**Background**

Growers and site-patrol crews move water, feed and tools by hand along lanes too narrow or too soft for a vehicle. They need a four-wheel off-road robot platform: a low electric carrier that follows a person by itself or is driven remotely over 4G or 5G. It comes with a removable water tank. We expect to sell 50 a year.

**Goals**

- Carry 100 kg, tank included. Tank of nominally 100 litres, filled no higher than 1 m above the ground.
- Keep pace with a working person: 1 m/s, loaded.
- Work on slopes up to 12° in any direction, and stand there loaded with the power off.
- Keep all four wheels on the ground with one in an 80 mm rut.
- Run three hours on a charge at an average draw of 250 W.
- Let one person push a dead machine away.

**Constraints**

- No wider than 700 mm, and able to turn round in a 1.2 m lane.
- At least 130 mm clear of the ground anywhere between the wheels.
- No more than 75 kg with the tank empty, so that three people can lift it into a pickup.
- Any one wheel may take an upward shock of 2,400 N.
- Mud, rain and hosing down: IP65 for the electrics.
- 48 V, to suit the buyers' chargers. The tank's outlet has a G1 thread for a 25 mm hose; loads are lashed with 25 mm webbing.
- An emergency stop on the machine.
- Works cost: €9,000 with the tank.

The maker is a small machine builder with general machining, sheet-metal, welding and assembly shops. Regular suppliers offer plastic and rubber moulding, forging, extrusion, every kind of casting, printing, gears, electronics, heat treatment and coating.

# The design

**Turning in a 1.2 m lane**

I start with the weight. I allow 60 kg for the machine without its tank, so it rolls at 160 kg: 1,570 N, or 392 N a wheel.

Steered wheels are the obvious way to turn. With a 380 mm tyre at 30° of lock, the inner edge sweeps about 55 mm into each side of a 390 mm frame, just where the lower rails run. I would lose that width and add steering gear at every turning wheel. Skid steering costs torque instead. With a 480 mm wheelbase, a 524 mm track and 0.7 grip, a turn on the spot asks 0.7 × 392 × 240/262 × 0.19 = 48 N m of each wheel. Keeping the wheelbase shorter than the track holds that number down. I take skid steering.

Soft ground with a rolling coefficient of 0.3 asks 0.3 × 392 × 0.19 = 22 N m. A loaded 12° climb on the same ground asks (326 + 461) × 0.19 / 4 = 37 N m. So each drive needs about 24 N m continuously, and well over 48 for short times.

**Keeping four wheels down**

A rigid frame lifts a wheel in an 80 mm rut. Four sprung arms would cure that, but they need four sets of joints and springs, and the cost aim has no room for them. One lengthwise pivot does the job. The front axle swings ±10° about a 20 mm stainless pin, which gives 524 × sin 10° = 91 mm between its wheels.

A free axle has a price: on a side slope the machine tips about a line from the pivot to a rear tyre. Halfway along the wheelbase that line is only 131 mm off the middle, not 262. So a 650 N gas spring on each side bears on the beam about 100 mm out and holds the axle level up to 65 N m. At the buffer it resists with 75 N m.

The 2,400 N shock is worst with the beam on its buffer. The buffer then takes 2,400 × 262/102 = 6.2 kN and the pin 3.8 kN. I carry the pin in two 10 mm 6061 plates, bulkhead and hanger, tied by two milled struts that also hold buffers and springs. As the wheels stand 60 mm ahead of the beam, the bulkhead's bore sees a little more than the pin's total, 4.1 kN. An axle holder in a slot keeps the pin from turning or sliding.

The rear axle is a fixed 30 × 60 profile. Two screws in each end, 30 mm apart, are a poor hold against wheel torque. A 15 mm stay at each end therefore spreads four M8 over 108 mm.

**Fifty to one, standing up**

An in-line drive would put motor, brake and connector at hub height, 190 mm up in the mud, and fill the space between the wheels. I turn the motor upright on a bevel pair. Its cable socket is then 320 mm up, and 206 mm stays open between the gear housings.

The motor gives 0.64 N m at 3,000 rpm. A bought 25:1 planetary reducer and a 2:1 bevel pair make 50:1. At 75% efficiency that is 24 N m at 60 rpm, or 1.19 m/s. The driver limits the peak to 72 N m, about 37 at the reducer, which is sold for 40.

The pinion has its own double-row bearing, so tooth forces stay out of the reducer. The axle runs in two 6205 bearings 111 mm apart. The wheel stands 33.5 mm outside the outer one, so the 2,400 N shock bends the 25 mm shaft with 80 N m. A sideways skid with half the loaded weight on one wheel is worse: 785 × 0.0335 + 0.7 × 785 × 0.19 = 131 N m, or 85 MPa. The highest stress is where the shaft steps down to 22 mm for the hub, 14 mm inside the wheel's middle: 785 × 0.014 + 104 = 115 N m, or 110 MPa.

A spring-applied 0.6 N m brake sits on each motor shaft. Four hold 4 × 0.6 × 50 = 120 N m, and the loaded 12° slope pulls with 326 × 0.19 = 62. A 10 mm linch pin joins hub to axle. With four pins pulled the hubs turn freely and the machine can be pushed.

All four drives use the same parts: 200 sets a year. Milling each housing from a block wastes most of the block, and a die-casting tool has too few parts to pay for it. I sand-cast the tee in A356. Both cylinders have their axes in the parting plane, so it draws from the sand, and only faces, bores and threads are machined. Covers, can and carrier are turned 6061.

**A frame for fifty a year**

A welded tube frame needs a jig, straightening and paint. The cost aim favours slotted 6063 profile, sawn, drilled and bolted: 20 mm for the deck frame, 30 mm for posts and lower rails. Laser-cut 4 mm plates tie the corners, and their holes set the frame square. The 4 mm deck has ears with slots for the 25 mm straps.

Each rim is two identical spun 5052 halves back to back, so one spinning tool serves all 400. The tank is rotationally moulded HDPE with a 5 mm wall, because a blow mould is too dear here. It is low and wide, and widens above the tyres.

**Power and leads**

Three hours at 250 W is 750 Wh. I buy a 48 V, 20 Ah lithium iron phosphate pack, 960 Wh, and hang it in a folded tray between the axles. The control box hangs under the deck. Each drive has one 9 mm hybrid cordset with a plug at both ends, and the front ones have slack for the swing. A 300 W resistor in a guard, on a plate beside the mast, takes braking energy. Stop button, camera, lidar and aerial stand on a short mast before the tank, clear of the drain.

**Putting it together**

Drives are built first and bolted to their beams. The side frames are bolted up flat, then joined by the rear beam and a cross rail. Deck frame with control box, bulkhead, pin, swing axle and hanger follow; then springs, mast, battery, deck, wheels and tank. The battery comes down by six screws and a drive comes off by four, though at the rear the battery is lowered first, and in front the posts stand 15 mm behind the beam, so the outer screws take a cut-down key.

**Against the brief**

- Payload 100 kg: to be tested. The tank holds 112 litres to the mouth, but 92 litres already make 100 kg with the tank, so a nominal fill is an overload. An overflow therefore has its rim at 92 litres, about 305 mm up in the tank. Will 92 do for the buyer? The rim stands 25 mm from the middle: in a side wall it would spill 0.3 m² × 254 mm × tan 12° = 16 litres on a slope. Sloshing still costs some. The pipe leads out through the rear hand hold, so there the empty tank is lifted under its belly. A rubber valve on its end keeps mud out. I estimate that it passes 10 litres a minute; after a faster hose the user must wait until it stops running. Nose down on 12° its outlet rises 308 × tan 12° = 65 mm, against 45 mm of fall, so the tank must be filled on level ground.
- Filling height: met, 869 mm to the highest point.
- Speed: met on firm level ground, 1.19 m/s at 0.05 × 392 × 0.19 = 4 of 24 N m. Not shown on soft ground: 22 of 24 is too close when both the 0.3 and the 75% are guesses. Drag and efficiency have to be measured, and the gearing lowered if the torque falls short. Climbs run above the rating, and how long they may last is to be tested.
- Slopes: short climbs straight up and holding are met by calculation. Turning on the slope and side stability are to be tested; I estimate the first wheel lifts near 21° loaded. But an 80 mm rut under a rear wheel adds 8.8° to a 12° side slope. The track must grow, though the axles then bend more; whether the 45 mm left within 700 are enough has to be worked out. The computer stops the drives above 15°.
- Rut: met loaded, 91 mm. With the tank empty the front load gives 329 × 0.262 = 86 N m against 75, so the low wheel touches but hardly pulls. With the tank off it is 294 × 0.262 = 77, too close on an estimated weight. The front axle must be weighed, and a spring force found that suits both this and side slopes.
- Three hours: met at 250 W, with 78% of the charge. Constant soft ground drains it much sooner.
- Pushing it dead: met straight ahead on firm, level ground, where it takes 0.05 × 1,570 = 79 N, but without brakes once the pins are out. A push bar must go on before that and brake the rear tyres whenever its lever is let go; how hard it must press on muddy treads is open. So is the bar's reach: turning the loaded machine on the spot takes up to 0.7 × 1,570 × 0.24 = 264 N m. Nose down on 12°, with the full load's weight 0.46 m up, the rear tyres hold only 0.7 × (768 − 326 × 0.46/0.48) = 319 of 326 N, so on slopes the tank must be emptied beforehand. Missed with a full load on soft ground, where it takes 0.3 × 1,570 = 470 N. There the tank must be drained first; about 6 litres stay below the outlet, which leaves 0.3 × 716 = 215 N.
- Width: met, 602 mm level and about 655 at full swing. Turning: the room is met, about 1.05 m. The torque is to be tested on uneven, grippy ground: the springs can leave 535 N on a wheel, which then needs 0.7 × 535 × 240/262 × 0.19 = 65 of the 72 N m.
- Clearance: met on even ground, 148 mm under the gear housings. Missed with any one wheel in an 80 mm rut: its housing then comes down to about 75 mm over the ground beside the rut. Tyres 110 mm larger would cure it, but at 490 mm they need stronger drives and a wheelbase of at least 500. With 45 mm more track the machine then turns in √(0.99² + 0.647²) = 1.18 m, which leaves 10 mm a side in the lane: too little to steer by. Does the buyer need 130 mm there?
- Mass: 67 kg by budget. To be checked with wider track, push bar, rear button and skirts, which may add 8 kg at most.
- Wheel shock: to be tested; it puts 52 MPa on the axle. The swing beam gets 2,400 × 0.06 = 144 N m of twist and 2,400 × 0.16 = 384 N m of bending; whether its slotted profile bears both has to be worked out first.
- IP65: to be tested.
- 48 V, G1 outlet and 25 mm webbing: met, but whether the buyers' chargers suit is open. They need a three-pole plug to fit the charging socket, must stay under its 8 A fuse, and need an end voltage for lithium iron phosphate behind a blocking diode. Which chargers they have must be asked.
- Following and remote driving: to be tested. Computer, lidar, stereo camera and a 4G/5G router are aboard.
- Emergency stop: met in front, missed at the rear, as the one button can't be reached from behind. The machine therefore reverses only by remote, at 0.3 m/s with a key held. A second button must go at the rear, at hand height behind the tank. What carries it there beside the push bar, and how its lead joins both stop circuits in the full control box, have to be worked out.
- Cost: not costed; quotes have to show whether it keeps to €9,000. Bolted profile, one set of drive parts for all corners, sand casting and bought gearing serve it.

There are two more weak spots. The gap over the front motor caps closes from 38 to under 5 mm at full swing and is unguarded. A rubber skirt hung from the deck frame round each cap must keep fingers out; a stiff one would be struck by bracket and motor plug as they rise. The caps stand 19 mm ahead of that frame, so how the skirt hangs there has to be worked out. The control box opens only with the deck off, so its two small fuses are changed from outside.

**It can still tip, run away and pinch**

Wider track, push bar, rear button and skirts aren't in the model that follows. All four hold up its release.

design.py (build123d, millimetres) builds the pieces and their assembly, and ends with product, the parts list, where each made piece names the folder of its shop programs. Its other words: bodies: what moves as one, the first standing still; joins: how the copies of a body hold; joints: a tree, each at 0 in the pose drawn; stops: copies that meet at the end of a range; couples: gears, screws, belts and cables; followers: pushed along until they touch; rolls: how it runs on the floor; cables: drawn only; order: each copy with the way it comes from, and how far; show: about six seconds of the product at work; along: threaded on before the wire is fixed; carries: the load of its use; yearly: how many are made in a year; spec: the ratings, loads, sizes and flows of such a product; drives: what moves each axis; tools: tool points with their payload. Part 1 of 5:

FILE: design.py
"""Skid-steered off-road carrier for 100 kg with a swinging front axle, and its 100 litre tank. +x is forward."""

import functools
import math

from build123d import *


# ---------------------------------------------------------------- running gear
WHEELBASE, TRACK = 480, 524
TYRE_R, TYRE_W = 190, 76
AXLE_X = WHEELBASE / 2
MOTOR_Y = 165  # upright motor axis, off the robot's middle
PIVOT_Z, SWING = 285, 10  # the front axle swings about x; it stands level here, as on a flat floor
WHEEL_TURN = 22.5  # where the rim's windows stand
EDGE_BREAK = 0.3  # on the cut edges that a hand meets, where a piece is not tumbled; it is not drawn

TREAD, CARCASS, LUG_ROWS = 9, 5, 26
RIM_R, RIM_W, RIM_T = 140, 30, 3  # one half of the split rim
RIM_DISC_R, RIM_BEND = 116, 6
BEAD_D, BEAD_TAPER, BEAD_W = 253.2, 5, 14  # bead seat of the 10 inch rim, ISO 4249-3
WINDOWS, WINDOW_D, WINDOW_R = 8, 38, 83
RIM_BOLT_R, WHEEL_BOLT_R, WHEEL_PILOT = 103, 40, 50
AIR_VALVE_Z, AIR_VALVE_HOLE = 7.3, 8

# ---------------------------------------------------------------- drive, along the axle: distances from the motor axis
WHEEL_AT = TRACK / 2 - MOTOR_Y
BARREL_D, BARREL_END, BARREL_BORE = 84, 46, 68
NECK_D, NECK_TOP, NECK_BORE = 82, 49, 56
CAST_DRAFT, CAST_FILLET, LEAD_IN = 1.5, 3, 0.8
SLIP, GRIP = 0.04, 0.02  # clearance of a spigot, off the shaft; interference of a bearing's seat
SHIM_T, SHIM_PLAY = 0.5, 0.4  # shims are cut in 0.2 to 0.8 and picked at assembly: the pinion's height, the bevel wheel's place, then the end float
COVER_SPIGOT, COVER_T, COVER_BOSS, COVER_BOLT_R = 8, 6, 64, 38
COVER_GROOVE = (40.5, 43.2, 64.9)  # for O-ring 64 x 2: from, to, diameter
AXLE_D, AXLE_COLLAR, AXLE_END_D, AXLE_THREAD = 25, 30, 22, 10
BEARING_D, BEARING_W = 52, 15  # 6205
BEARING_SEAT_R = (BEARING_D + GRIP) / 2  # H7: the covers draw off by hand
INNER_BEARING, OUTER_BEARING = 40, 56  # their near faces
END_FLOAT = 0.1
INNER_END, NOSE_END = 62, 81
SEAL_D, SEAL_W, MUD_LIP = 40, 7, 2
HUB_FROM, HUB_TO, HUB_D, HUB_T, HUB_NOSE, HUB_FLATS, HUB_SQUARE_TURN = 83, 120, 96, 8, 36, 40, 45
HUB_FACE = WHEEL_AT - RIM_T
HUB_WASHER_D, HUB_WASHER_T, AXLE_STUB, STUB_RELIEF = 32, 3, 16, (2.5, 8)  # relief: width, diameter
HUB_PIN_D, HUB_PIN_L, HUB_PIN_HEAD, HUB_PIN_AT, CLIP_WIRE = 10, 50, (14, 10), 111, 3  # tube linch pin; head: diameter, height
GEAR_KEY, BRAKE_KEY = (8, 7, 22, 4, 3.3), (2, 2, 8, 1.2, 1)  # DIN 6885: width, height, length, depth in shaft, depth in hub
GEAR_KEY_TURNS = (0, 180)
MODULE, PINION_TEETH, WHEEL_TEETH, TOOTH_FACE, BACKLASH = 3, 11, 22, 12, 0.2
TOOTH_SHIFT = 0.4  # the pinion's teeth are shifted out by so many modules, and the wheel's in
GEAR_D, GEAR_RIM, GEAR_FRONT, GEAR_BACK, GEAR_NOSE, GEAR_HUB = 66, 8, 13, 37, 36, 42  # the tips are turned down to pass the barrel's bore
GEAR_KEY_AT = -(GEAR_FRONT + GEAR_BACK) / 2
SPACER_D = 32

# ---------------------------------------------------------------- drive, along the motor: heights over the axle
PINION_RIM, PINION_BACK, PINION_HUB, PINION_SHANK, PINION_TO = 1, 36, 25, 20, 55
SPLINE_D, SPLINE_ROOT, SPLINE_TEETH, SPLINE_PLAY, SPLINE_FROM = 14, 12, 12, 0.05, 38  # DIN 5480 14 x 1; straight flanks
PINION_BEARING_D, PINION_BEARING_W = 42, 16  # 3004, double row, angular contact
CIRCLIP_T, CIRCLIP_D, CIRCLIP_GROOVE = 1.2, 24.5, (19, 1.3)  # DIN 471 20 x 1.2; groove: diameter, width
BORE_CLIP_T, BORE_CLIP_W, BORE_CLIP_LUG, BORE_CLIP_GAP, BORE_CLIP_GROOVE = 1.75, 4.1, 5.9, 7, (44.5, 1.85)  # DIN 472 42 x 1.75; groove: diameter, width
CARRIER_FOOT, CARRIER_TOP, CARRIER_SHOULDER, CARRIER_GROOVE = 31.5, 57, 36, (44.8, 46.8, 53.6)  # groove for O-ring 53 x 1.5
CAN_D, CAN_FOOT, CAN_SPIGOT, CAN_TOP = 62, 54, 58, 160
FOOT_RING_SEAT = (62.4, 1.15)  # for O-ring 58 x 1.5 under the can's flange: diameter, depth
CAN_FLANGE_D, CAN_FLANGE_TOP, CAN_BOLT_R, CAN_ROOM = NECK_D, 61, 36, 48
REDUCER_RATIO, REDUCER_D, REDUCER_FROM, REDUCER_TOP, REDUCER_BOLT_R, REDUCER_SINK = 25, 52, 55.5, 87.5, 21, 4
SUN_D, SUN_FROM, SUN_HUB, SUN_TO = 10, 72, 11, 89
WEB_TOP, WEB_HOLE = 94.5, 13.5  # the can's cross wall: the reducer lies under it, the motor over it
WAVE_WASHER, WAVE_ROOM = (12.8, 15.6, 0.2, 1.1), 0.9  # bore, outside, sheet, height as drawn; fitted height, from 1.9 free
STATOR_D, STATOR_BORE, STATOR_AT, STACK, END_TURNS = 50, 35, 100, 22, 4
PHASE_LUG, PHASE_LUG_R, PHASE_LUG_TURNS = (3, 0.8, 4.5), 20.5, (-150, -30, 10)  # the windings' solder lugs: width, thickness, height; where they stand
LEAD_GUARD_T, LEAD_GUARD_SKIRT, LEAD_GUARD_PLAY = 1, 1.5, 0.25
ROTOR_BORE, AIR_GAP, ROTOR_FROM, ROTOR_TO = 26, 0.6, 98, 124
SHAFT_D, SHAFT_COLLAR, SHAFT_TIP_D, SHAFT_FROM, SHAFT_TO = 8, 10, 6, 79, 159.5
MOTOR_BEARING_D, MOTOR_BEARING_W = 16, 5  # 688
SHIELD_D, SHIELD_AT, SHIELD_T, SHIELD_NOTCH_W, SHIELD_NOTCH_AT, SHIELD_NOTCH_R = 52, 132, 6, 18, 17, 3
BRAKE_AT = SHIELD_AT + SHIELD_T
BRAKE_D, BRAKE_L, BRAKE_BOLT_R, BRAKE_DISC, BRAKE_PLATE, BRAKE_HUB, BRAKE_HUB_L = 48, 18, 20, 4, 2.5, 14, 10
BRAKE_KEY_AT = BRAKE_AT + BRAKE_HUB_L / 2
ENCODER_D, ENCODER_T, ENCODER_POST_R, ENCODER_POST, ENCODER_LEAD_R = 50, 1, 17, 6, 22
ENCODER_PLUG_AT, ENCODER_PLUG_H = 18, 3  # where the lead leaves the side-entry plug; that plug's height
ENCODER_AT = BRAKE_AT + BRAKE_L + ENCODER_POST
MAGNET_D, MAGNET_T = 6, 2.5
CAP_D, CAP_FROM, CAP_TOP, CAP_T, CAP_THREAD, CAP_THREAD_FROM, CAP_RELIEF, VENT_D = 68, 148, 168, 2, 60, 151, 61, 4  # thread M60 x 1
CAP_GROOVE = (149, CAP_THREAD_FROM, 58.6)  # for O-ring 58 x 1.5; the thread runs out in it
CAN_SOCKET_Z, CAN_SOCKET_TAIL, CAN_FLAT, CAN_FLAT_W = 130.5, 4.5, 29, 22
BRACKET_T, BRACKET_W, BRACKET_BACK, BRACKET_LEDGE, BRACKET_BORE = 12, 84, 45, 2, CAN_D + 0.2
BRACKET_NEAR, BRACKET_FAR = 14, 34  # its columns of threads, to each side of the motor's axis

# ---------------------------------------------------------------- frame
SMALL, LARGE = 20, 30  # slotted profiles, slot 6 and slot 8
SLOTS = {SMALL: (6.2, 1.6, 10.6, 3.5, 6.1), LARGE: (8.2, 2.1, 16.5, 4.7, 9)}  # opening, lip, width inside, depth of its upright sides, depth
CORES = {SMALL: 4.2, LARGE: 6.8}
FRAME_L, FRAME_W, FRAME_TOP = 510, 390, 416
SIDE = FRAME_W / 2
TOP_Z, LOW_Z = FRAME_TOP - SMALL / 2, PIVOT_Z - LARGE / 2
BEAM_X = AXLE_X - BRACKET_BACK - LARGE / 2
BEAM_ROWS = (-LARGE / 2, LARGE / 2)
FRONT_BOLT_Y, REAR_BOLT_Y = (MOTOR_Y - BRACKET_FAR, MOTOR_Y + BRACKET_NEAR), (MOTOR_Y - BRACKET_FAR, MOTOR_Y - BRACKET_NEAR)  # the rear ones lie inboard of post and lower rail
POST_X = 135
POST_L = FRAME_TOP - SMALL - PIVOT_Z
BULKHEAD_X = POST_X + LARGE / 2
STAY_T, STAY_TOP, STAY_FOOT, STAY_ROWS = BEAM_X - LARGE / 2 - BULKHEAD_X, 390, 117, (345, 378)  # stays of the rear axle
CROSS_RAIL_X = (SMALL / 2 - FRAME_L / 2, SMALL / 2 - BULKHEAD_X, BULKHEAD_X - SMALL / 2, FRAME_L / 2 - SMALL / 2)
RAIL_SINK, BEAM_SINK, BEAM_SINK_D = 6.5, 9.5, {6: 16, 8: 14}  # counterbores: for a flange nut M6 and its socket wrench, for a cap screw M8
PLATE_T, PLATE_HEAD, PLATE_FOOT = 4, (112, 168), 85  # joint plates: where head and foot reach along x
PLATE_TOP_SCREWS = [(122, TOP_Z), (158, TOP_Z)]
POST_BOLT_Z, RAIL_BOLT_X = (305, 376), 100
PLATE_BOLTS = [*[(POST_X, z) for z in POST_BOLT_Z], (RAIL_BOLT_X, LOW_Z)]
DECK_T = 4
DECK_SCREWS = [(x, s * (SIDE - SMALL / 2)) for x in (-200, 0, 200) for s in (-1, 1)] + [(s * CROSS_RAIL_X[3], y) for y in (-45, 45) for s in (-1, 1)]
STRAP_W, STRAP_T, STRAP_X, STRAP_Y = 25, 1.5, POST_X, 86
EAR_W, EAR_BAR, EAR_SLOT, SIDE_EAR, END_EAR = 43, 8, 4, 213, 283
HOOK_T, HOOK_W, HOOK_BEND, HOOK_LEAN, HOOK_SHANK, HOOK_BAR, HOOK_EYE, HOOK_TIP = 2, 35, 1, 19, 14, 5, 4, 3.2  # flat hooks of the straps

# ---------------------------------------------------------------- axle pivot
THICK = 10
PIN_D, PIN_NOSE, PIVOT_SPAN = 20, 12, FRAME_L / 2 - BULKHEAD_X - THICK  # the pin goes through bulkhead and hanger, which stand that span apart
HOLDER, HOLDER_PITCH, HOLDER_DROP = (60, 20, 5), 36, 16  # axle holder DIN 15058, on the pin's unloaded side
HOLDER_PLAY, PIN_ROOM = 0.2, 1.5  # to each flank of the pin's slot; between its rear end and the lower cross rail, for the scatter of bulkhead, struts and hanger
BUSH_D, BUSH_L, BUSH_FLANGE, BUSH_T = 23, 16.5, 30, 1.5
PIVOT_SPIGOT, PIVOT_FLANGE, PIVOT_TUBE, PIVOT_BOLT_Y = 30, 76, 36, 24
PIVOT_FROM, PIVOT_TO = BUSH_T + END_FLOAT, PIVOT_SPAN - BUSH_T - END_FLOAT
PIVOT_FACE = BEAM_X + LARGE / 2 - BULKHEAD_X - THICK
BULKHEAD_W, BULKHEAD_WINDOW = 250, (140, 62, 357)  # window: width, height, middle
BULKHEAD_LOW_Y, BULKHEAD_TOP_Y = (-100, -45, 45, 100), (-100, 0, 100)
HANGER_W, HANGER_WAIST, HANGER_FOOT, HANGER_TOP_Y = 224, (-62, 334), 250, (-95, -30, 30, 95)
HANGER_WINDOW = (80, 52, 362)  # the sensors' plugs pass it: width, height, middle
STRUT_Y, STRUT_W, STRUT_H, STRUT_ROWS, STRUT_RELIEF = 102, 35, 50, (22, 41), (66, 13)  # the relief clears the motor's plug: from, height
BUFFER_X, BUFFER_D, BUFFER_H, BUFFER_STUD = 22, 30, 5, 15
SPRING_X, SPRING_D, SPRING_PITCH, SPRING_L, SPRING_ROD, SPRING_STROKE, SPRING_NUT = 50, 24, 1.5, 75, 12, 40, (30, 8)  # gas springs M24 x 1.5; nut: across flats, height
PEG_D, PEG_L, PEG_Y = 30, 25, 104

# ---------------------------------------------------------------- battery, control box and sensors
SHEET_T, SHEET_R = 3, 4  # thickness of tray and box lid; inner radius of tray and sensor bracket
TRAY_X, TRAY_L, TRAY_W, TRAY_Z = -15, 270, 326, 219
TRAY_H = LOW_Z - LARGE / 2 - TRAY_Z
TRAY_SCREWS = [(x, s * (SIDE - LARGE / 2)) for x in (-110, 0, 110) for s in (-1, 1)]
BATTERY, BATTERY_SCREWS = (260, 310, 88), [(x, y) for x in (-100, 100) for y in (-120, 120)]
BOX_T, BOX_BACK, BOX_FRONT, BOX_SIDE, BOX_Z = 2, -106, 80, 160, 322
BOX_H = FRAME_TOP - SMALL - BOX_Z
BOX_WING, BOX_BRIM, BOX_EAR, BOX_GAP, BOX_RELIEF = 149, 174, 11, 0.2, 5
BOX_SCREWS = [(x, y) for x in CROSS_RAIL_X[1:3] for y in (-120, 120)]
BOX_LID_LAP, BOX_GASKET_T, BOX_GASKET_GAP, LID_SPACER_D = 22, 6, 4, 8  # spacers stop the lid at that gap
BOX_LID_SCREWS = [(x, y) for x in (BOX_BACK - 14, BOX_FRONT + 14) for y in (-145, -48, 48, 145)]
FLOOR_Z = BOX_Z + BOX_T
PORT_Z, PANEL_Z, HIGH_PORT_Z = 344, 358, 374
MOTOR_PORT_Y, AERIAL_PORT_Y = 52, (11, 27)
SENSOR_PORT_AT = {"camera": (-26, HIGH_PORT_Z), "lidar": (0, HIGH_PORT_Z), "stop": (26, HIGH_PORT_Z), "resistor": (-26, PORT_Z)}
INLET_X, INLET_PITCH, INLET_THREAD, INLET_FLANGE, INLET_DEPTH, INLET_NOSE, PLUG_D, PLUG_L = -30, 9, 22, (26, 3), 10, (20, 8), 24, 22
RESET_X, RESET_Z, RESET_DEPTH, CHARGE_DEPTH, CHARGE_NOSE, FUSE_DEPTH = -55, 366, 18, 14, 11, 36
KEY_SWITCH_X, CHARGE_X, FUSE_HOLDER_X = -12, 52, (-80, -50)
# bought units: size, and their tapped M4 fixings
DRIVER, DRIVER_FIX = (66, 66, 26), [(x, y) for x in (-26, 26) for y in (-26, 26)]
TERMINALS, TERMINALS_FIX = (68, 40, 24), [(-24, 0), (24, 0)]
CONTACTOR, CONTACTOR_FIX = (40, 36, 32), [(-12, 0), (12, 0)]
CONVERTER, CONVERTER_FIX = (34, 54, 18), [(0, -18), (0, 18)]
COMPUTER, COMPUTER_FIX = (80, 54, 28), [(-30, 0), (30, 0)]
ROUTER, ROUTER_FIX = (72, 54, 24), [(-26, 0), (26, 0)]
DIODE, DIODE_FIX = (50, 24, 16), [(-18, 0), (18, 0)]
PLUG_H = 5
BOARD, BOARD_AT, BOARD_POST = (100, 64, 1.6), (-48, 72), 8
BOARD_HOLES = [(x, y) for x in (-45, 45) for y in (-27, 27)]
BOARD_PLUGS = {"supply": (-33, -27), "rear driver": (-12, -26), "front driver": (11, -26), "computer": (31, -26), "contactor": (-30, 26), "reset": (-12, 26), "stop": (26, 26)}
HANGER_FACE = FRAME_L / 2 + THICK

# ---------------------------------------------------------------- mast: it stands before the tank, left of the drain, and carries stop button, sensors and aerial
MAST_X, MAST_Y, MAST_ARM_Z, MAST_TOP, MAST_BOLT_Z, MAST_TIE_Z = 365, 62, 360, 572, (505, 535), (410, 445)
MAST_FOOT, MAST_ARM_L = MAST_ARM_Z - LARGE, MAST_X - LARGE / 2 - HANGER_FACE
SENSOR_Z, SENSOR_LEG, SENSOR_W, SENSOR_L, SENSOR_T = 482, 92, 70, 78, 4
STOP_Z, STOP_LEG, STOP_WING, CABLE_HOLE = 582, 88, (20, 90), 10  # wing for the aerial: from, reach
STOP_BOX, STOP_X, STOP_FIX, STOP_LEAD, STOP_TRAVEL = (68, 68, 53), 44, [(x, y) for x in (-27, 27) for y in (-20, 20)], (-16, -25), 5
LIDAR_D, LIDAR_H, LIDAR_X, LIDAR_FIX = 56, 42, 46, [(-14, -14), (14, 14), (-14, 14), (14, -14)]
AERIAL_D, AERIAL_H, AERIAL_AT, AERIAL_FIX = 50, 16, (46, 64), [(0, 16), (0, -16)]
CAMERA, CAMERA_Z, CAMERA_FIX_Y, CAMERA_LEAD_Y = (25, 90, 25), 559, 24, -39
# the braking resistor stands upright beside the mast, on ceramic feet in a slotted guard
RESISTOR, RESISTOR_TAB, RESISTOR_FOOT, RESISTOR_FEET = (165, 80, 40), (15, 3), (10, 12), [(x, y) for x in (-75, 75) for y in (-25, 25)]  # foot: diameter, height
RESISTOR_AT, RESISTOR_LEAD_X, RESISTOR_PLATE_T, RESISTOR_WINDOW = (139, 345), -40, 4, (80, 170)
CAGE, CAGE_T, CAGE_TAB, CAGE_SLOT, CAGE_PITCH, CAGE_FIX = (195, 110, 70), 1, 18, 6, 12, [(x, y) for x in (-106, 106) for y in (-40, 40)]

# ---------------------------------------------------------------- tank: heights over its bottom; 112 litres to the mouth, and with 92 it weighs the payload
TANK_Z, TANK_H, TANK_WALL, TANK_EDGE = FRAME_TOP + DECK_T, 385, 5, 14
TANK_X, TANK_Y, TANK_R = (262, 330, 262), (193, 276, 210), (40, 92, 36)  # half length, half width, corner radius at bottom, belly and top
LUG_FOOT, LUG_FOOT_R, LUG_H = (152, 253, 103, 200), 26, 64  # x from, to, y from, to
LUG_LEAN, LUG_EDGE, LUG_BLEND = 0.26, 8, 5
POCKET_X, POCKET_Z, POCKET_W = 288, 238, 96
LEVEL_MARKS, LEVEL_MARK_L, LEVEL_MARK_H = (65, 150, 235), 30, 1.2  # ticks on the right side: heights, length, how far they stand out
MOUTH_D, FILLER_BOLT_R, FILLER_BOLT_COUNT = 290, 160, 12  # a neck ring is bolted round the mouth, on a flat gasket
FILLER_FLANGE, FILLER_WALL, FILLER_TOP, FILLER_GASKET_T, FILLER_GASKET_GAP = 4, 5, 429, 4, 2.6
FILLER_D, FILLER_ROOT, FILLER_PITCH, FILLER_TURNS, FILLER_FROM = 360, 350, 10, 2, 404  # the moulded thread: the lid's bore, the ring's outside
FILLER_RIDGE, FILLER_FLANK = (4.5, 4), 15  # it stands on the full wall of both: mean width, height; angle of its flanks
LID_R, LID_SKIRT, LID_TOP, LID_DISC_R, LID_DISC, LID_WALL = 184, 388, 437, 121, 6, 4
LID_RINGS = ((189, 396), (187.5, 404), (186, 412))  # steps round the skirt: radius, height
LID_GASKET_D, LID_GASKET_T = 336, 6  # the lid screws down on a foam ring on the neck's rim
BREATHER_D, BREATHER_GAP, LID_DISC_T, LID_POST_D, LID_POST_R, LID_POSTS = 16, 1.5, 2, 8, 100, 6  # the raised disc is the breather's rain cap
SUMP_X, SUMP_W, SUMP_Z, DRAIN_Z = 318, 80, 8, 45
G1, G1_PITCH, PIPE_BORE, DRAIN_HOLE = 33.25, 2.309, 25, 34  # pipe thread G1
FITTING_L, EXTENSION_X, VALVE_X, VALVE_L, VALVE_TILT, VALVE_LIFT, VALVE_LEAD, HANDWHEEL_D, HANDWHEEL_AT = 45, 349, 445, 56, 20, 27, 3, 46, 62
FITTING_FLANGE, FITTING_GASKET_T, FITTING_GAP = 52, 3, 2.4
OVERFLOW_Z, OVERFLOW_RIM, OVERFLOW_REACH, OVERFLOW_IN = 272, 305, 268, 5  # outlet, rim at 92 litres; the pipe's length to its riser, and how far it starts outside the wall
THREAD_IN, SPOUT_REACH, SPOUT_DROP = 13, 22, 92
BUCKLE, BUCKLE_Z, TAIL_Z, TAIL_SKEW, TAIL_POINT = (42, 31, 10), 288, 112, 34, 22

# ---------------------------------------------------------------- standard parts
PITCH = {2.5: 0.45, 3: 0.5, 4: 0.7, 5: 0.8, 6: 1, 8: 1.25, 10: 1.5}
TAP_DRILL = {2.5: 2.05, 3: 2.5, 4: 3.3, 5: 4.2, 6: 5, 8: 6.8, 10: 8.5}
CLEAR = {2.5: 2.7, 3: 3.4, 4: 4.5, 5: 5.5, 6: 6.6, 8: 9, 10: 11}
CAP_HEAD, BUTTON_HEAD = {2.5: 4.5, 3: 5.5, 4: 7, 5: 8.5, 6: 10, 8: 13}, {3: 5.7, 4: 7.6, 5: 9.5, 6: 10.5, 8: 14}
FLANGE_HEAD, FLANGE_NUT_H, WASHER = {6: (14.2, 1.1, 6.6), 8: (18, 1.2, 8.1)}, 9.1, (5.3, 10, 1)  # DIN 6921: flange, its edge, height; DIN 6926 M6; ISO 7089 M5
HEX_HEAD, SOCKET = {6: (10, 4), 8: (13, 5.3)}, {2.5: 2, 3: 2, 4: 2.5, 5: 3, 6: 4, 8: 5, 10: 6}
SUNK_HEAD = 2.24  # ISO 10642 head, in diameters
HAMMER = {SMALL: (10, 5.8, 3.1, 1, 1.3), LARGE: (16, 7.8, 4.2, 1.8, 1.6)}  # length, width, thickness, bevel, neck
LOCK_NUT, WIDE_WASHER = {5: (8, 4.7, 6.2), 10: (16, 8.4, 11.4)}, (5.3, 15, 1.2)  # ISO 7040: across flats, hexagon, height; ISO 7093 M5
SOCKET_D, SOCKET_TAIL, SOCKET_FLANGE, SOCKET_NOSE, CORDSET = 16, 6, (20, 4), 10, (19, 42)  # panel sockets M16 x 1.5; their plugs: diameter, length
MOTOR_NOSE, SENSOR_NOSE = 15, 12  # coupling threads M15 x 1 and M12 x 1
SMA_D, SMA_PITCH, SMA_HOLE, SMA_TAIL, SMA_NOSE, SMA_PLUG = 6.35, 0.706, 6.5, 6, 9, (8, 16)  # 1/4-36
PANEL_HOLE, SOCKET_HOLE, RESET_HOLE, SWITCH_BARREL, SWITCH_DEPTH = 22.3, 16.2, 12.2, 19, 47
MOTOR_CABLE, SENSOR_CABLE, COAX = 9, 5, 3
CLINCH_HOLE, STANDOFF_FLATS = 5.4, 5.5
# ball bearings: bore, outside of the inner ring, outside, width, ball, rows
BEARINGS = {"Axle": (AXLE_D, 33.6, BEARING_D, BEARING_W, 8, 1), "Pinion": (PINION_SHANK, 27, PINION_BEARING_D, PINION_BEARING_W, 5.5, 2), "Motor": (SHAFT_D, 10.6, MOTOR_BEARING_D, MOTOR_BEARING_W, 2.4, 1)}
RING_GAP = 0.2
TAP_DEPTH = {"cover": 11, "can": 14, "core M5": 15, "core M8": 19, "peg": 17, "strut": 12, "buffer": 17, "shield": 7}


UP, DOWN = (Align.CENTER, Align.CENTER, Align.MIN), (Align.CENTER, Align.CENTER, Align.MAX)
X, Y, Z = Vector(1, 0, 0), Vector(0, 1, 0), Vector(0, 0, 1)
SIDES = (1, -1)


def on(point, normal=Z, along=None):
    """The place at a point whose z points along the normal."""
    return Location(Plane(origin=point, z_dir=normal, x_dir=along if along is not None else (Y if abs(Vector(normal).X) > 0.9 else X)))


def circle_of(radius, count, start=0):
    return [(radius * math.cos(a), radius * math.sin(a)) for a in (math.radians(start + 360 * k / count) for k in range(count))]


def chamfered(corners):
    """The points of an outline whose corners are (u, v) or (u, v, chamfer)."""
    points = []
    for k, corner in enumerate(corners):
        if len(corner) == 2:
            points.append(corner)
            continue
        for other in (corners[k - 1], corners[(k + 1) % len(corners)]):
            share = corner[2] / math.dist(corner[:2], other[:2])
            points.append(tuple(a + share * (b - a) for a, b in zip(corner[:2], other[:2])))
    return points


def outline(corners, plane=Plane.XY):
    """A face from corners (u, v) or (u, v, radius)."""
    with BuildSketch(plane) as sketch:
        with BuildLine():
            Polyline(*[c[:2] for c in corners], close=True)
        make_face()
        for corner in corners:
            if len(corner) == 3:
                fillet(sketch.vertices().sort_by_distance((*corner[:2], 0))[0], corner[2])
    return sketch.sketch


def turn(section, mode=Mode.ADD):
    """Revolves a half section of (r, z) or (r, z, chamfer) about z."""
    revolve(outline(chamfered(section), Plane.XZ), axis=Axis.Z, mode=mode)


def drill(d, depth):
    Cylinder(d / 2, depth, align=DOWN, mode=Mode.SUBTRACT)


def tap(d, depth):
    """A blind thread, with its core hole three pitches deeper."""
    drill(d, depth)
    drill(TAP_DRILL[d], depth + 3 * PITCH[d])


def countersink(d, depth):
    """Seat and clearance hole for an ISO 10642 screw."""
    drill(CLEAR[d], depth)
    Cone(d / 2, SUNK_HEAD * d / 2, (SUNK_HEAD - 1) * d / 2, align=DOWN, mode=Mode.SUBTRACT)


def hexagon(across, low, high, mode=Mode.ADD):
    with BuildSketch(Plane.XY.offset(low)) as sketch:
        RegularPolygon(across / 2, 6, major_radius=False)
    extrude(sketch.sketch, amount=high - low, mode=mode)


def shaft_keyway(key, shaft_d, at, turns=(0,)):
    """Closed keyways in a shaft along z, so many degrees round from its +x side."""
    width, _, length, depth, _ = key
    for angle in turns:
        with BuildSketch(Plane(Rot(0, 0, angle) * on((shaft_d / 2 - depth, 0, at), X, Z))) as slot:
            SlotOverall(length, width)
        extrude(slot.sketch, amount=depth, mode=Mode.SUBTRACT)


def hub_keyway(key, bore, low, high, turns=(0,)):
    with Locations(*[Location((0, 0, low), (0, 0, angle)) for angle in turns]):
        Box(bore / 2 + key[4], key[0], high - low, align=(Align.MIN, Align.CENTER, Align.MIN), mode=Mode.SUBTRACT)


def spline(low, high, play=0, mode=Mode.ADD):
    """The reducer's splined shaft along z; without play, the bore for it."""
    with BuildSketch(Plane.XY.offset(low)) as teeth:
        Circle(SPLINE_ROOT / 2 - play)
        with PolarLocations(SPLINE_ROOT / 2 - 1, SPLINE_TEETH):
            Rectangle((SPLINE_D - SPLINE_ROOT) / 2 + 1 - play, 1.6 - play, align=(Align.MIN, Align.CENTER))
    extrude(teeth.sketch, amount=high - low, mode=mode)


def counterbore(d, depth):
    """A nut or a screw's head bears on the core of a profile."""
    drill(CLEAR[d], depth)
    drill(BEAM_SINK_D[d], BEAM_SINK)


def groove(at, radius):
    """The corners of a groove (from, to, diameter) in a spigot of that radius."""
    low, high, d = at
    return [(radius, low), (d / 2, low), (d / 2, high), (radius, high)]


# ================================================================ frame

def profile_section(size, cells=1):
    """Outline, core centres and hollows of a slotted profile, size wide and cells x size high."""
    opening, lip, width, upright, depth = SLOTS[size]
    half = [(opening / 2, 0), (opening / 2, lip), (width / 2, lip), (width / 2, upright), (width / 2 - depth + upright, depth)]
    slot = [(-u, v) for u, v in half] + half[::-1]
    cores = [(k - (cells - 1) / 2) * size for k in range(cells)]
    points, edge = [], size / 25
    for (ux, uy), reach, span, middles in (((1, 0), cells * size / 2, size / 2, [0]), ((0, 1), size / 2, cells * size / 2, cores),
                                           ((-1, 0), cells * size / 2, size / 2, [0]), ((0, -1), size / 2, cells * size / 2, cores)):
        side = [(edge - span, 0), *[(m + u, v) for m in middles for u, v in slot], (span - edge, 0)]
        points += [(ux * u + uy * (reach - v), uy * u - ux * (reach - v)) for u, v in side]
    quarter = [(size / 2 - 2, 4.5), (8.4, 4.5), (3.9, 9)]
    upper = quarter + [(-u, v) for u, v in quarter[::-1]]
    return points, [(0, c) for c in cores], [upper + [(-u, -v) for u, v in upper]] if cells == 2 else []


def profile(size, length, cells=1):
    """A length of profile along x, about its middle."""
    points, cores, hollows = profile_section(size, cells)
    with BuildSketch(Plane.YZ) as section:
        Polygon(*points, align=None)
        with Locations(*cores):
            Circle(CORES[size] / 2, mode=Mode.SUBTRACT)
        for hollow in hollows:
            Polygon(*hollow, align=None, mode=Mode.SUBTRACT)
    extrude(section.sketch, amount=length / 2, both=True)


def core_ends(length, rows=(0,)):
    return [on((s * length / 2, 0, z), s * X) for s in SIDES for z in rows]


DECK_CROSS_L, LOW_CROSS_L, LOW_RAIL_L = FRAME_W - 2 * SMALL, FRAME_W - 2 * LARGE, 2 * BULKHEAD_X
POST_Z = PIVOT_Z + POST_L / 2
POST_HOLES, LOW_RAIL_HOLES = [z - POST_Z for z in POST_BOLT_Z], (-POST_X, -RAIL_BOLT_X, RAIL_BOLT_X)


def make_deck_rail():
    with BuildPart() as rail:
        profile(SMALL, FRAME_L)
        with Locations(*[(x, 0, SMALL / 2) for x in CROSS_RAIL_X]):
            drill(CLEAR[5], SMALL)
            drill(CAP_HEAD[5] + 0.5, RAIL_SINK)
    return rail.part


def make_deck_cross_rail():
    with BuildPart() as rail:
        profile(SMALL, DECK_CROSS_L)
        with Locations(*core_ends(DECK_CROSS_L)):
            drill(5, TAP_DEPTH["core M5"])
    return rail.part


def make_post():
    """Its +z face looks inboard."""
    with BuildPart() as post:
        profile(LARGE, POST_L)
        with Locations(*[(x, 0, LARGE / 2) for x in POST_HOLES]):
            counterbore(6, LARGE)
    return post.part


def make_lower_rail():
    """Its +z face looks inboard."""
    with BuildPart() as rail:
        profile(LARGE, LOW_RAIL_L)
        with Locations(*[(x, 0, LARGE / 2) for x in LOW_RAIL_HOLES]):
            counterbore(6, LARGE)
        with Locations((POST_X, 0, LARGE / 2)):
            drill(CLEAR[8], LARGE)
    return rail.part


def make_lower_cross_rail():
    with BuildPart() as rail:
        profile(LARGE, LOW_CROSS_L)
        with Locations(*core_ends(LOW_CROSS_L)):
            drill(8, TAP_DEPTH["core M8"])
    return rail.part


FRONT_BOLTS, REAR_BOLTS, PIVOT_BOLTS = ([(s * y, z) for s in SIDES for y in columns for z in BEAM_ROWS] for columns in (FRONT_BOLT_Y, REAR_BOLT_Y, [PIVOT_BOLT_Y]))
PEG_BOLTS = [(s * PEG_Y, BEAM_ROWS[0]) for s in SIDES]


def make_fixed_beam():
    with BuildPart() as beam:
        profile(LARGE, FRAME_W, 2)
        with Locations(*[on((x, LARGE / 2, z), Y) for x, z in REAR_BOLTS]):
            drill(CLEAR[8], LARGE)
        with Locations(*core_ends(FRAME_W, BEAM_ROWS)):
            drill(8, TAP_DEPTH["core M8"])
    return beam.part


def make_swing_beam():
    """The drive brackets, the pivot hub and the springs' pegs are bolted through it from its +y face."""
    with BuildPart() as beam:
        profile(LARGE, FRAME_W, 2)
        with Locations(*[on((x, LARGE / 2, z), Y) for x, z in FRONT_BOLTS + PIVOT_BOLTS + PEG_BOLTS]):
            counterbore(8, LARGE)
        with Locations(on((0, LARGE / 2, 0), Y)):
            drill(PIVOT_SPIGOT, LARGE)
    return beam.part


STAY_BOLTS = [(y, PIVOT_Z + z) for y, z in REAR_BOLTS if y > 0]


def make_beam_stay():
    """Bolted to the rear drive's bracket through the beam, it takes the wheel's pull up to the joint plate. Drawn flat; countersunk on both faces, it serves left and right."""
    with BuildPart() as stay:
        extrude(outline([(STAY_FOOT, PIVOT_Z - LARGE, 3), (SIDE, PIVOT_Z - LARGE), (SIDE, STAY_TOP), (SIDE - LARGE, STAY_TOP, 6), (STAY_FOOT, PIVOT_Z + LARGE, 6)]), amount=STAY_T, dir=Z)
        with Locations(*[on((x, y, z), way) for x, y in STAY_BOLTS for z, way in ((0, -Z), (STAY_T, Z))]):
            countersink(8, STAY_T)
        with Locations(*[on((SIDE, y, STAY_T / 2), X) for y in STAY_ROWS]):
            tap(8, TAP_DEPTH["core M8"])
    return stay.part


def joint_plate(tail, holes):
    """Ties deck rail, post and lower rail; drawn flat, x along the robot and y up from the ground."""
    near, low, neck = POST_X - LARGE / 2, LOW_Z - LARGE / 2, FRAME_TOP - SMALL
    corners = [(PLATE_FOOT, low, 3), *tail, (PLATE_HEAD[1], FRAME_TOP, 3), (PLATE_HEAD[0], FRAME_TOP, 3),
               (PLATE_HEAD[0], neck, 3), (near, neck - 8, 6), (near, PIVOT_Z + 20, 6), (PLATE_FOOT + 15, PIVOT_Z, 6), (PLATE_FOOT, PIVOT_Z, 3)]
    extrude(outline(corners), amount=PLATE_T, dir=Z)
    for d, places in ((5, PLATE_TOP_SCREWS), (6, PLATE_BOLTS), *holes):
        with Locations(*[(x, y, PLATE_T) for x, y in places]):
            drill(CLEAR[d], PLATE_T)


def make_front_joint_plate():
    neck = FRAME_TOP - SMALL
    with BuildPart() as plate:
        joint_plate([(BULKHEAD_X, LOW_Z - LARGE / 2, 3), (BULKHEAD_X, neck - 18, 6), (PLATE_HEAD[1], neck, 3)], [(8, [(POST_X, LOW_Z)])])
    return plate.part


AXLE_SCREWS = [*[(BEAM_X, PIVOT_Z + z) for z in BEAM_ROWS], *[(BULKHEAD_X + STAY_T / 2, z) for z in STAY_ROWS]]


def make_rear_joint_plate():
    end = BEAM_X + LARGE / 2
    with BuildPart() as plate:
        joint_plate([(end, PIVOT_Z - LARGE, 3), (end, PIVOT_Z + LARGE, 3), (BEAM_X, PIVOT_Z + LARGE, 6), (PLATE_HEAD[1], PIVOT_Z + LARGE + 12, 6)], [(6, [(POST_X, LOW_Z)]), (8, AXLE_SCREWS)])
    return plate.part


def make_deck():
    with BuildPart() as deck:
        with BuildSketch() as plan:
            Rectangle(FRAME_L, FRAME_W)
            with GridLocations(2 * STRAP_X, 0, 2, 1):  # ears for the straps
                Rectangle(EAR_W, 2 * SIDE_EAR)
            with GridLocations(0, 2 * STRAP_Y, 1, 2):
                Rectangle(2 * END_EAR, EAR_W)
            fillet(plan.vertices(), 4)
            with GridLocations(2 * STRAP_X, 2 * (SIDE_EAR - EAR_BAR) - EAR_SLOT, 2, 2):
                SlotCenterToCenter(STRAP_W + 1, EAR_SLOT, mode=Mode.SUBTRACT)
            with GridLocations(2 * (END_EAR - EAR_BAR) - EAR_SLOT, 2 * STRAP_Y, 2, 2):
                SlotCenterToCenter(STRAP_W + 1, EAR_SLOT, rotation=90, mode=Mode.SUBTRACT)
        extrude(amount=DECK_T)
        with Locations(*[(x, y, DECK_T) for x, y in DECK_SCREWS]):
            countersink(4, DECK_T)
    return deck.part


# ================================================================ axle pivot

# Two struts join bulkhead and hanger into a box that takes the wheels' pull. Each leans as the beam does when it meets the buffer below.
STRUTS = [Pos(BULKHEAD_X + THICK, 0, PIVOT_Z) * Rot(s * SWING, 0, 0) * Pos(0, s * STRUT_Y, LARGE + BUFFER_H) for s in SIDES]
STRUT_SCREWS = [tuple((strut * Pos(0, 0, z)).position)[1:] for strut in STRUTS for z in STRUT_ROWS]
# A gas spring in each strut is screwed down until its rod touches the peg on the level beam. The axle stays level up to 65 N m, and swings against 75 at the buffer.
SPRING_TIP = (Rot(-SWING, 0, 0) * Pos(0, *PEG_BOLTS[0])).position.Z + PEG_D / 2 - LARGE - BUFFER_H


def pin_seat():
    """The pin's bore in a plate, reamed H7, with a lead-in on the underside."""
    with Locations(on((0, PIVOT_Z, 0), -Z)):
        drill(PIN_D, THICK)
        Cone(PIN_D / 2, PIN_D / 2 + LEAD_IN, LEAD_IN, align=DOWN, mode=Mode.SUBTRACT)


def make_bulkhead():
    """Drawn flat, x across the robot and y up from the ground; the top face looks back."""
    low = LOW_Z - LARGE / 2
    with BuildPart() as plate:
        with BuildSketch():
            with Locations((0, (low + FRAME_TOP) / 2)):
                RectangleRounded(BULKHEAD_W, FRAME_TOP - low, 6)
            with Locations((0, BULKHEAD_WINDOW[2])):  # the cables pass here
                RectangleRounded(*BULKHEAD_WINDOW[:2], 15, mode=Mode.SUBTRACT)
            with Locations(*STRUT_SCREWS):
                Circle(CLEAR[8] / 2, mode=Mode.SUBTRACT)
            with Locations(*[(y, LOW_Z) for y in BULKHEAD_LOW_Y]):
                Circle(CLEAR[6] / 2, mode=Mode.SUBTRACT)
            with Locations(*[(y, TOP_Z) for y in BULKHEAD_TOP_Y]):
                Circle(CLEAR[5] / 2, mode=Mode.SUBTRACT)
        extrude(amount=THICK)
        pin_seat()
    return plate.part


HOLDER_SCREWS = [(s * HOLDER_PITCH / 2, PIVOT_Z - HOLDER_DROP) for s in SIDES]
MAST_ARM_SCREWS = [(MAST_Y, MAST_ARM_Z + z) for z in BEAM_ROWS]


def make_hanger():
    """Carries the pin's front end and the mast; drawn flat, the top face looks forward."""
    half, (waist, knee) = HANGER_W / 2, HANGER_WAIST
    with BuildPart() as plate:
        with BuildSketch():
            add(outline([(waist, HANGER_FOOT, 6), (half, HANGER_FOOT, 6), (half, FRAME_TOP, 6), (-half, FRAME_TOP, 6), (-half, knee, 10), (waist, knee, 20)]))
            with Locations((0, HANGER_WINDOW[2])):
                RectangleRounded(*HANGER_WINDOW[:2], 10, mode=Mode.SUBTRACT)
        extrude(amount=THICK, dir=Z)
        for d, places in ((CLEAR[5], [(y, TOP_Z) for y in HANGER_TOP_Y]), (CLEAR[8], STRUT_SCREWS + MAST_ARM_SCREWS), (8, HOLDER_SCREWS)):
            with Locations(*[(x, y, THICK) for x, y in places]):
                drill(d, THICK)
        pin_seat()
    return plate.part


PIN_FROM, PIN_TO = PIN_ROOM - THICK, PIVOT_SPAN + THICK + PIN_NOSE
PIN_SECTION = [(0, PIN_FROM), (PIN_D / 2 - SLIP / 2, PIN_FROM, LEAD_IN), (PIN_D / 2 - SLIP / 2, PIN_TO, LEAD_IN), (0, PIN_TO)]
PIN_SLOT_AT, PIN_SLOT_W, PIN_SLOT_FLOOR = PIVOT_SPAN + THICK + HOLDER[2] / 2, HOLDER[2] + 2 * HOLDER_PLAY, HOLDER_DROP - HOLDER[1] / 2


def make_pivot_pin():
    """The axle holder stands in its slot, so that it can neither turn nor slide; nothing else places it along its axis."""
    with BuildPart() as pin:
        turn(PIN_SECTION)
        with Locations((0, -PIN_SLOT_FLOOR, PIN_SLOT_AT)):
            Box(PIN_D, PIN_D, PIN_SLOT_W, align=(Align.CENTER, Align.MAX, Align.CENTER), mode=Mode.SUBTRACT)
    return pin.part


def make_axle_holder():
    with BuildPart() as holder:
        with BuildSketch():
            Rectangle(*HOLDER[:2])
            with GridLocations(HOLDER_PITCH, 0, 2, 1):
                Circle(CLEAR[8] / 2, mode=Mode.SUBTRACT)
        extrude(amount=HOLDER[2])
    return holder.part


PIVOT_HUB_SECTION = [(BUSH_D / 2, PIVOT_FROM, 0.5), (PIVOT_SPIGOT / 2 - SLIP, PIVOT_FROM, 0.8), (PIVOT_SPIGOT / 2 - SLIP, PIVOT_FACE), (PIVOT_FLANGE / 2, PIVOT_FACE, 0.5),
                     (PIVOT_FLANGE / 2, PIVOT_FACE + THICK, 0.5), (PIVOT_TUBE / 2, PIVOT_FACE + THICK, 2), (PIVOT_TUBE / 2, PIVOT_TO, 0.5), (BUSH_D / 2, PIVOT_TO, 0.5)]


def make_pivot_hub():
    with BuildPart() as hub:
        turn(PIVOT_HUB_SECTION)
        with Locations(*[(x, y, PIVOT_FACE + THICK) for x, y in PIVOT_BOLTS]):
            drill(8, THICK)
    return hub.part


def make_strut():
    with BuildPart() as strut:
        Box(PIVOT_SPAN, STRUT_W, STRUT_H, align=(Align.MIN, Align.CENTER, Align.MIN))
        with Locations((STRUT_RELIEF[0], 0, 0)):
            Box(PIVOT_SPAN, STRUT_W, STRUT_RELIEF[1], align=(Align.MIN, Align.CENTER, Align.MIN), mode=Mode.SUBTRACT)
        with Locations(*[on((x, 0, z), way) for x, way in ((0, -X), (PIVOT_SPAN, X)) for z in STRUT_ROWS]):
            tap(8, TAP_DEPTH["strut"])
        with Locations(on((BUFFER_X, 0, 0), -Z)):
            tap(6, TAP_DEPTH["buffer"])
        with Locations((SPRING_X, 0, STRUT_H)):
            drill(SPRING_D, STRUT_H)
    return strut.part


PEG_SECTION = [(0, 0), (PEG_D / 2, 0, 0.5), (PEG_D / 2, PEG_L, 1), (0, PEG_L)]


def make_spring_peg():
    with BuildPart() as peg:
        turn(PEG_SECTION)
        with Locations(on((0, 0, 0), -Z)):
            tap(8, TAP_DEPTH["peg"])
    return peg.part


SPRING_GUIDE = 15  # the rod's length in the body when it is out


def make_gas_spring_body():
    """It is threaded all along; its piston and seals are not drawn"""
    bore, floor = SPRING_ROD / 2 + 0.05, SPRING_GUIDE + SPRING_STROKE
    with BuildPart() as body:
        turn([(bore, 0), (SPRING_D / 2, 0, 1), (SPRING_D / 2, SPRING_L, 1), (0, SPRING_L), (0, floor), (bore, floor)])
        hexagon(10, SPRING_L - 6, SPRING_L, Mode.SUBTRACT)
    return body.part


def make_gas_spring_rod():
    with BuildPart() as rod:
        turn([(0, -SPRING_STROKE), (SPRING_ROD / 2, -SPRING_STROKE, 1), (SPRING_ROD / 2, SPRING_GUIDE), (0, SPRING_GUIDE)])
    return rod.part


# ================================================================ drive

CAN_BOLTS, COVER_BOLTS, REDUCER_BOLTS = circle_of(CAN_BOLT_R, 4, 45), circle_of(COVER_BOLT_R, 4, 45), circle_of(REDUCER_BOLT_R, 6)
BRAKE_BOLTS, ENCODER_POSTS = circle_of(BRAKE_BOLT_R, 3, 90), circle_of(ENCODER_POST_R, 2)


def gear_housing_outside(stock=0):
    """The cast tee, with machining stock on its three faces; it parts at x = 0."""
    with BuildPart() as tee:
        Cylinder(BARREL_D / 2, 2 * (BARREL_END + stock), rotation=(90, 0, 0))
        Cylinder(NECK_D / 2, NECK_TOP + stock, align=UP, rotation=(0, 0, 90))
        fillet(tee.edges().filter_by(GeomType.BSPLINE), CAST_FILLET)
    return tee.part


def make_gear_housing():
    with BuildPart() as housing:
        add(gear_housing_outside())
        Cylinder(BARREL_BORE / 2, 2 * BARREL_END, rotation=(90, 0, 0), mode=Mode.SUBTRACT)
        Cylinder(NECK_BORE / 2, NECK_TOP, align=UP, mode=Mode.SUBTRACT)
        with Locations(on((0, 0, NECK_TOP))):  # lead-ins for the O-rings
            Cone(NECK_BORE / 2, NECK_BORE / 2 + LEAD_IN, LEAD_IN, align=DOWN, mode=Mode.SUBTRACT)
            with Locations(*CAN_BOLTS):
                tap(5, TAP_DEPTH["can"])
        with Locations(*[on((0, s * BARREL_END, 0), s * Y) for s in SIDES]):
            Cone(BARREL_BORE / 2, BARREL_BORE / 2 + LEAD_IN, LEAD_IN, align=DOWN, mode=Mode.SUBTRACT)
            with Locations(*COVER_BOLTS):
                tap(4, TAP_DEPTH["cover"])
    return housing.part


def shim(bore, outside, screw, bolts):
    with BuildSketch() as ring:
        Circle(outside / 2)
        Circle((bore + SHIM_PLAY) / 2, mode=Mode.SUBTRACT)
        with Locations(*bolts):
            Circle(CLEAR[screw] / 2, mode=Mode.SUBTRACT)
    extrude(ring.sketch, amount=SHIM_T)


def make_cover_shim():
    with BuildPart() as part:
        shim(BARREL_BORE, BARREL_D, 4, COVER_BOLTS)
    return part.part


def make_carrier_shim():
    with BuildPart() as part:
        shim(NECK_BORE, NECK_D, 5, CAN_BOLTS)
    return part.part


COVER_FROM, COVER_SEAT = BARREL_END - COVER_SPIGOT, BARREL_END + SHIM_T
COVER_FACE = COVER_SEAT + COVER_T
COVER_OUTSIDE = [(BEARING_SEAT_R, COVER_FROM, 0.5), ((BARREL_BORE - SLIP) / 2, COVER_FROM, 0.8), *groove(COVER_GROOVE, (BARREL_BORE - SLIP) / 2), ((BARREL_BORE - SLIP) / 2, COVER_SEAT),
                 (BARREL_D / 2, COVER_SEAT, 0.3), (BARREL_D / 2, COVER_FACE, 0.5), (COVER_BOSS / 2, COVER_FACE)]
INNER_SEAT, OUTER_SEAT = INNER_BEARING + BEARING_W + END_FLOAT, OUTER_BEARING + BEARING_W
INNER_COVER_SECTION = [*COVER_OUTSIDE, (COVER_BOSS / 2, INNER_END, 4), (0, INNER_END), (0, INNER_SEAT + 2), (SEAL_D / 2, INNER_SEAT + 2), (SEAL_D / 2, INNER_SEAT), (BEARING_SEAT_R, INNER_SEAT)]
OUTER_COVER_SECTION = [*COVER_OUTSIDE, (COVER_BOSS / 2, NOSE_END, 4), (AXLE_D / 2 + 0.5, NOSE_END), (AXLE_D / 2 + 0.5, NOSE_END - MUD_LIP), (SEAL_D / 2, NOSE_END - MUD_LIP),
                       (SEAL_D / 2, OUTER_SEAT, 0.6), (BEARING_SEAT_R, OUTER_SEAT)]


def cover(section):
    turn(section)
    with Locations(*[(x, y, COVER_FACE) for x, y in COVER_BOLTS]):
        drill(CLEAR[4], COVER_T)


def make_inner_cover():
    with BuildPart() as part:
        cover(INNER_COVER_SECTION)
    return part.part


def make_outer_cover():
    with BuildPart() as part:
        cover(OUTER_COVER_SECTION)
    return part.part


AXLE_FROM, STUB_FROM = -INNER_BEARING - BEARING_W, HUB_TO + END_FLOAT  # the washer seats on the axle and leaves the hub free
AXLE_TO = STUB_FROM + AXLE_STUB
STUB_GROOVE = (STUB_FROM, STUB_FROM + STUB_RELIEF[0], STUB_RELIEF[1])
HUB_PIN_WAY = Rot(0, 0, HUB_SQUARE_TURN) * on((HUB_FLATS / 2, 0, HUB_PIN_AT), X)

def axle_section(stock=0):
    """The 25 k6 seats for the 6205 bearings and the hub's seat are ground, from that stock."""
    seat, end = AXLE_D / 2 + stock, (AXLE_END_D - SLIP) / 2 + stock
    return [(0, AXLE_FROM), (seat, AXLE_FROM, 1 + stock), (seat, -GEAR_FRONT), (AXLE_COLLAR / 2, -GEAR_FRONT, 0.3), (AXLE_COLLAR / 2, OUTER_BEARING, 0.3), (seat, OUTER_BEARING),
            (seat, HUB_FROM, 0.5 + stock), (end, HUB_FROM), (end, STUB_FROM, 1 + stock), *groove(STUB_GROOVE, AXLE_THREAD / 2)[1:], (AXLE_THREAD / 2, AXLE_TO, 1), (0, AXLE_TO)]


def make_axle():
    with BuildPart() as axle:
        turn(axle_section())
        shaft_keyway(GEAR_KEY, AXLE_D, GEAR_KEY_AT, GEAR_KEY_TURNS)
        with Locations(HUB_PIN_WAY):
            drill(HUB_PIN_D, HUB_FLATS)
    return axle.part


def ring_section(bore, outside, length, edge=0.3):
    return [(bore / 2, 0, edge), (outside / 2, 0, edge), (outside / 2, length, edge), (bore / 2, length, edge)]


SPACER_SECTION, HUB_WASHER_SECTION = ring_section(AXLE_D + 0.1, SPACER_D, INNER_BEARING - GEAR_BACK), ring_section(CLEAR[AXLE_THREAD], HUB_WASHER_D, HUB_WASHER_T)


def make_gear_spacer():
    with BuildPart() as spacer:
        turn(SPACER_SECTION)
    return spacer.part


CARRIER_SEAT, PINION_SEAT_R, PINION_BEARING_TOP = NECK_TOP + SHIM_T, (PINION_BEARING_D - GRIP) / 2, PINION_BACK + PINION_BEARING_W  # the bearing's seat is N7
BORE_CLIP_AT = PINION_BACK - BORE_CLIP_T
BORE_CLIP_SEAT = (BORE_CLIP_AT, BORE_CLIP_AT + BORE_CLIP_GROOVE[1], BORE_CLIP_GROOVE[0])
CARRIER_SECTION = [(PINION_SEAT_R, CARRIER_FOOT, 0.5), ((NECK_BORE - SLIP) / 2, CARRIER_FOOT, 0.8), *groove(CARRIER_GROOVE, (NECK_BORE - SLIP) / 2), ((NECK_BORE - SLIP) / 2, CARRIER_SEAT),
                   (NECK_D / 2, CARRIER_SEAT, 0.3), (NECK_D / 2, CARRIER_TOP, 0.3), (FOOT_RING_SEAT[0] / 2, CARRIER_TOP), (FOOT_RING_SEAT[0] / 2, CARRIER_TOP - FOOT_RING_SEAT[1]),
                   (CAN_SPIGOT / 2, CARRIER_TOP - FOOT_RING_SEAT[1]), (CAN_SPIGOT / 2, CAN_FOOT), (CARRIER_SHOULDER / 2, CAN_FOOT, 0.3), (CARRIER_SHOULDER / 2, PINION_BEARING_TOP), (PINION_SEAT_R, PINION_BEARING_TOP),
                   *groove(BORE_CLIP_SEAT, PINION_SEAT_R)[::-1]]


def make_pinion_carrier():
    """Its bearing lies between a shoulder and a circlip and takes all the tooth forces, so that the reducer's shaft carries only torque."""
    with BuildPart() as carrier:
        turn(CARRIER_SECTION)
        with Locations(*[(x, y, CARRIER_TOP) for x, y in CAN_BOLTS]):
            drill(CLEAR[5], CARRIER_TOP - CARRIER_SEAT)
    return carrier.part


LOW_BEARING_AT, MOTOR_SEAT_R = WEB_TOP - MOTOR_BEARING_W, (MOTOR_BEARING_D + GRIP) / 2  # both outer rings slide in H7 seats; the wave washer holds them against the shield
WAVE_AT, CAN_NOSE = LOW_BEARING_AT - WAVE_ROOM, CAN_FOOT + 0.3
CAN_SECTION = [(REDUCER_D / 2, CAN_NOSE, 0.5), ((CAN_SPIGOT - SLIP) / 2, CAN_NOSE, 0.5), ((CAN_SPIGOT - SLIP) / 2, CARRIER_TOP),
               (CAN_FLANGE_D / 2, CARRIER_TOP, 0.3), (CAN_FLANGE_D / 2, CAN_FLANGE_TOP, 0.3), (CAN_D / 2, CAN_FLANGE_TOP), (CAN_D / 2, CAP_FROM - 0.5),
               (CAP_RELIEF / 2 - 0.1, CAP_FROM - 0.5), *groove(CAP_GROOVE, CAP_RELIEF / 2 - 0.1)[:3], (CAP_THREAD / 2, CAP_THREAD_FROM), (CAP_THREAD / 2, CAN_TOP, 0.7),
               (SHIELD_D / 2, CAN_TOP, 0.5), (SHIELD_D / 2, SHIELD_AT), (STATOR_D / 2, SHIELD_AT, 0.3), (STATOR_D / 2, STATOR_AT), (CAN_ROOM / 2, STATOR_AT), (CAN_ROOM / 2, WEB_TOP),
               (MOTOR_SEAT_R, WEB_TOP, 0.5), (MOTOR_SEAT_R, WAVE_AT), (WEB_HOLE / 2, WAVE_AT), (WEB_HOLE / 2, REDUCER_TOP), (REDUCER_D / 2, REDUCER_TOP)]
SHIELD_SCREW_Z = SHIELD_AT + SHIELD_T / 2
CAN_SOCKET = on((0, -CAN_FLAT, CAN_SOCKET_Z), -Y)


def make_motor_can():
    """The reducer goes in from below and the motor from above, so each is changed without the other."""
    with BuildPart() as can:
        turn(CAN_SECTION)
        with Locations(*[(x, y, CAN_FLANGE_TOP) for x, y in CAN_BOLTS]):
            drill(CLEAR[5], CAN_FLANGE_TOP - CARRIER_TOP)
        with Locations(*[(x, y, WEB_TOP) for x, y in REDUCER_BOLTS]):
            drill(4, WEB_TOP - REDUCER_TOP)
        with Locations(*[on((s * CAN_D / 2, 0, SHIELD_SCREW_Z), s * X) for s in SIDES]):
            countersink(3, 7)
        with Locations(CAN_SOCKET):  # flat and thread for the socket
            Box(CAN_D, CAN_FLAT_W, CAN_D / 2 - CAN_FLAT, align=UP, mode=Mode.SUBTRACT)
            drill(SOCKET_D, 8)
    return can.part


CAP_SECTION = [(CAP_RELIEF / 2, CAP_FROM, 0.4), (CAP_D / 2, CAP_FROM, 0.5), (CAP_D / 2, CAP_TOP, 1.5), (VENT_D / 2, CAP_TOP), (VENT_D / 2, CAP_TOP - CAP_T), (SHIELD_D / 2, CAP_TOP - CAP_T),
               (SHIELD_D / 2, CAN_TOP), (CAP_RELIEF / 2, CAN_TOP), (CAP_RELIEF / 2, CAN_TOP - 2.5), (CAP_THREAD / 2, CAN_TOP - 2.5), (CAP_THREAD / 2, CAP_THREAD_FROM), (CAP_RELIEF / 2, CAP_THREAD_FROM)]


def make_motor_cap():
    with BuildPart() as cap:
        turn(CAP_SECTION)
    return cap.part


MAGNET_SEAT, ROTOR_COLLAR, SUN_SEAT_D = MAGNET_D + 0.1, ROTOR_FROM - 2, SHAFT_TIP_D + GRIP  # the hardened sun is pressed on, and holds over 5 N m
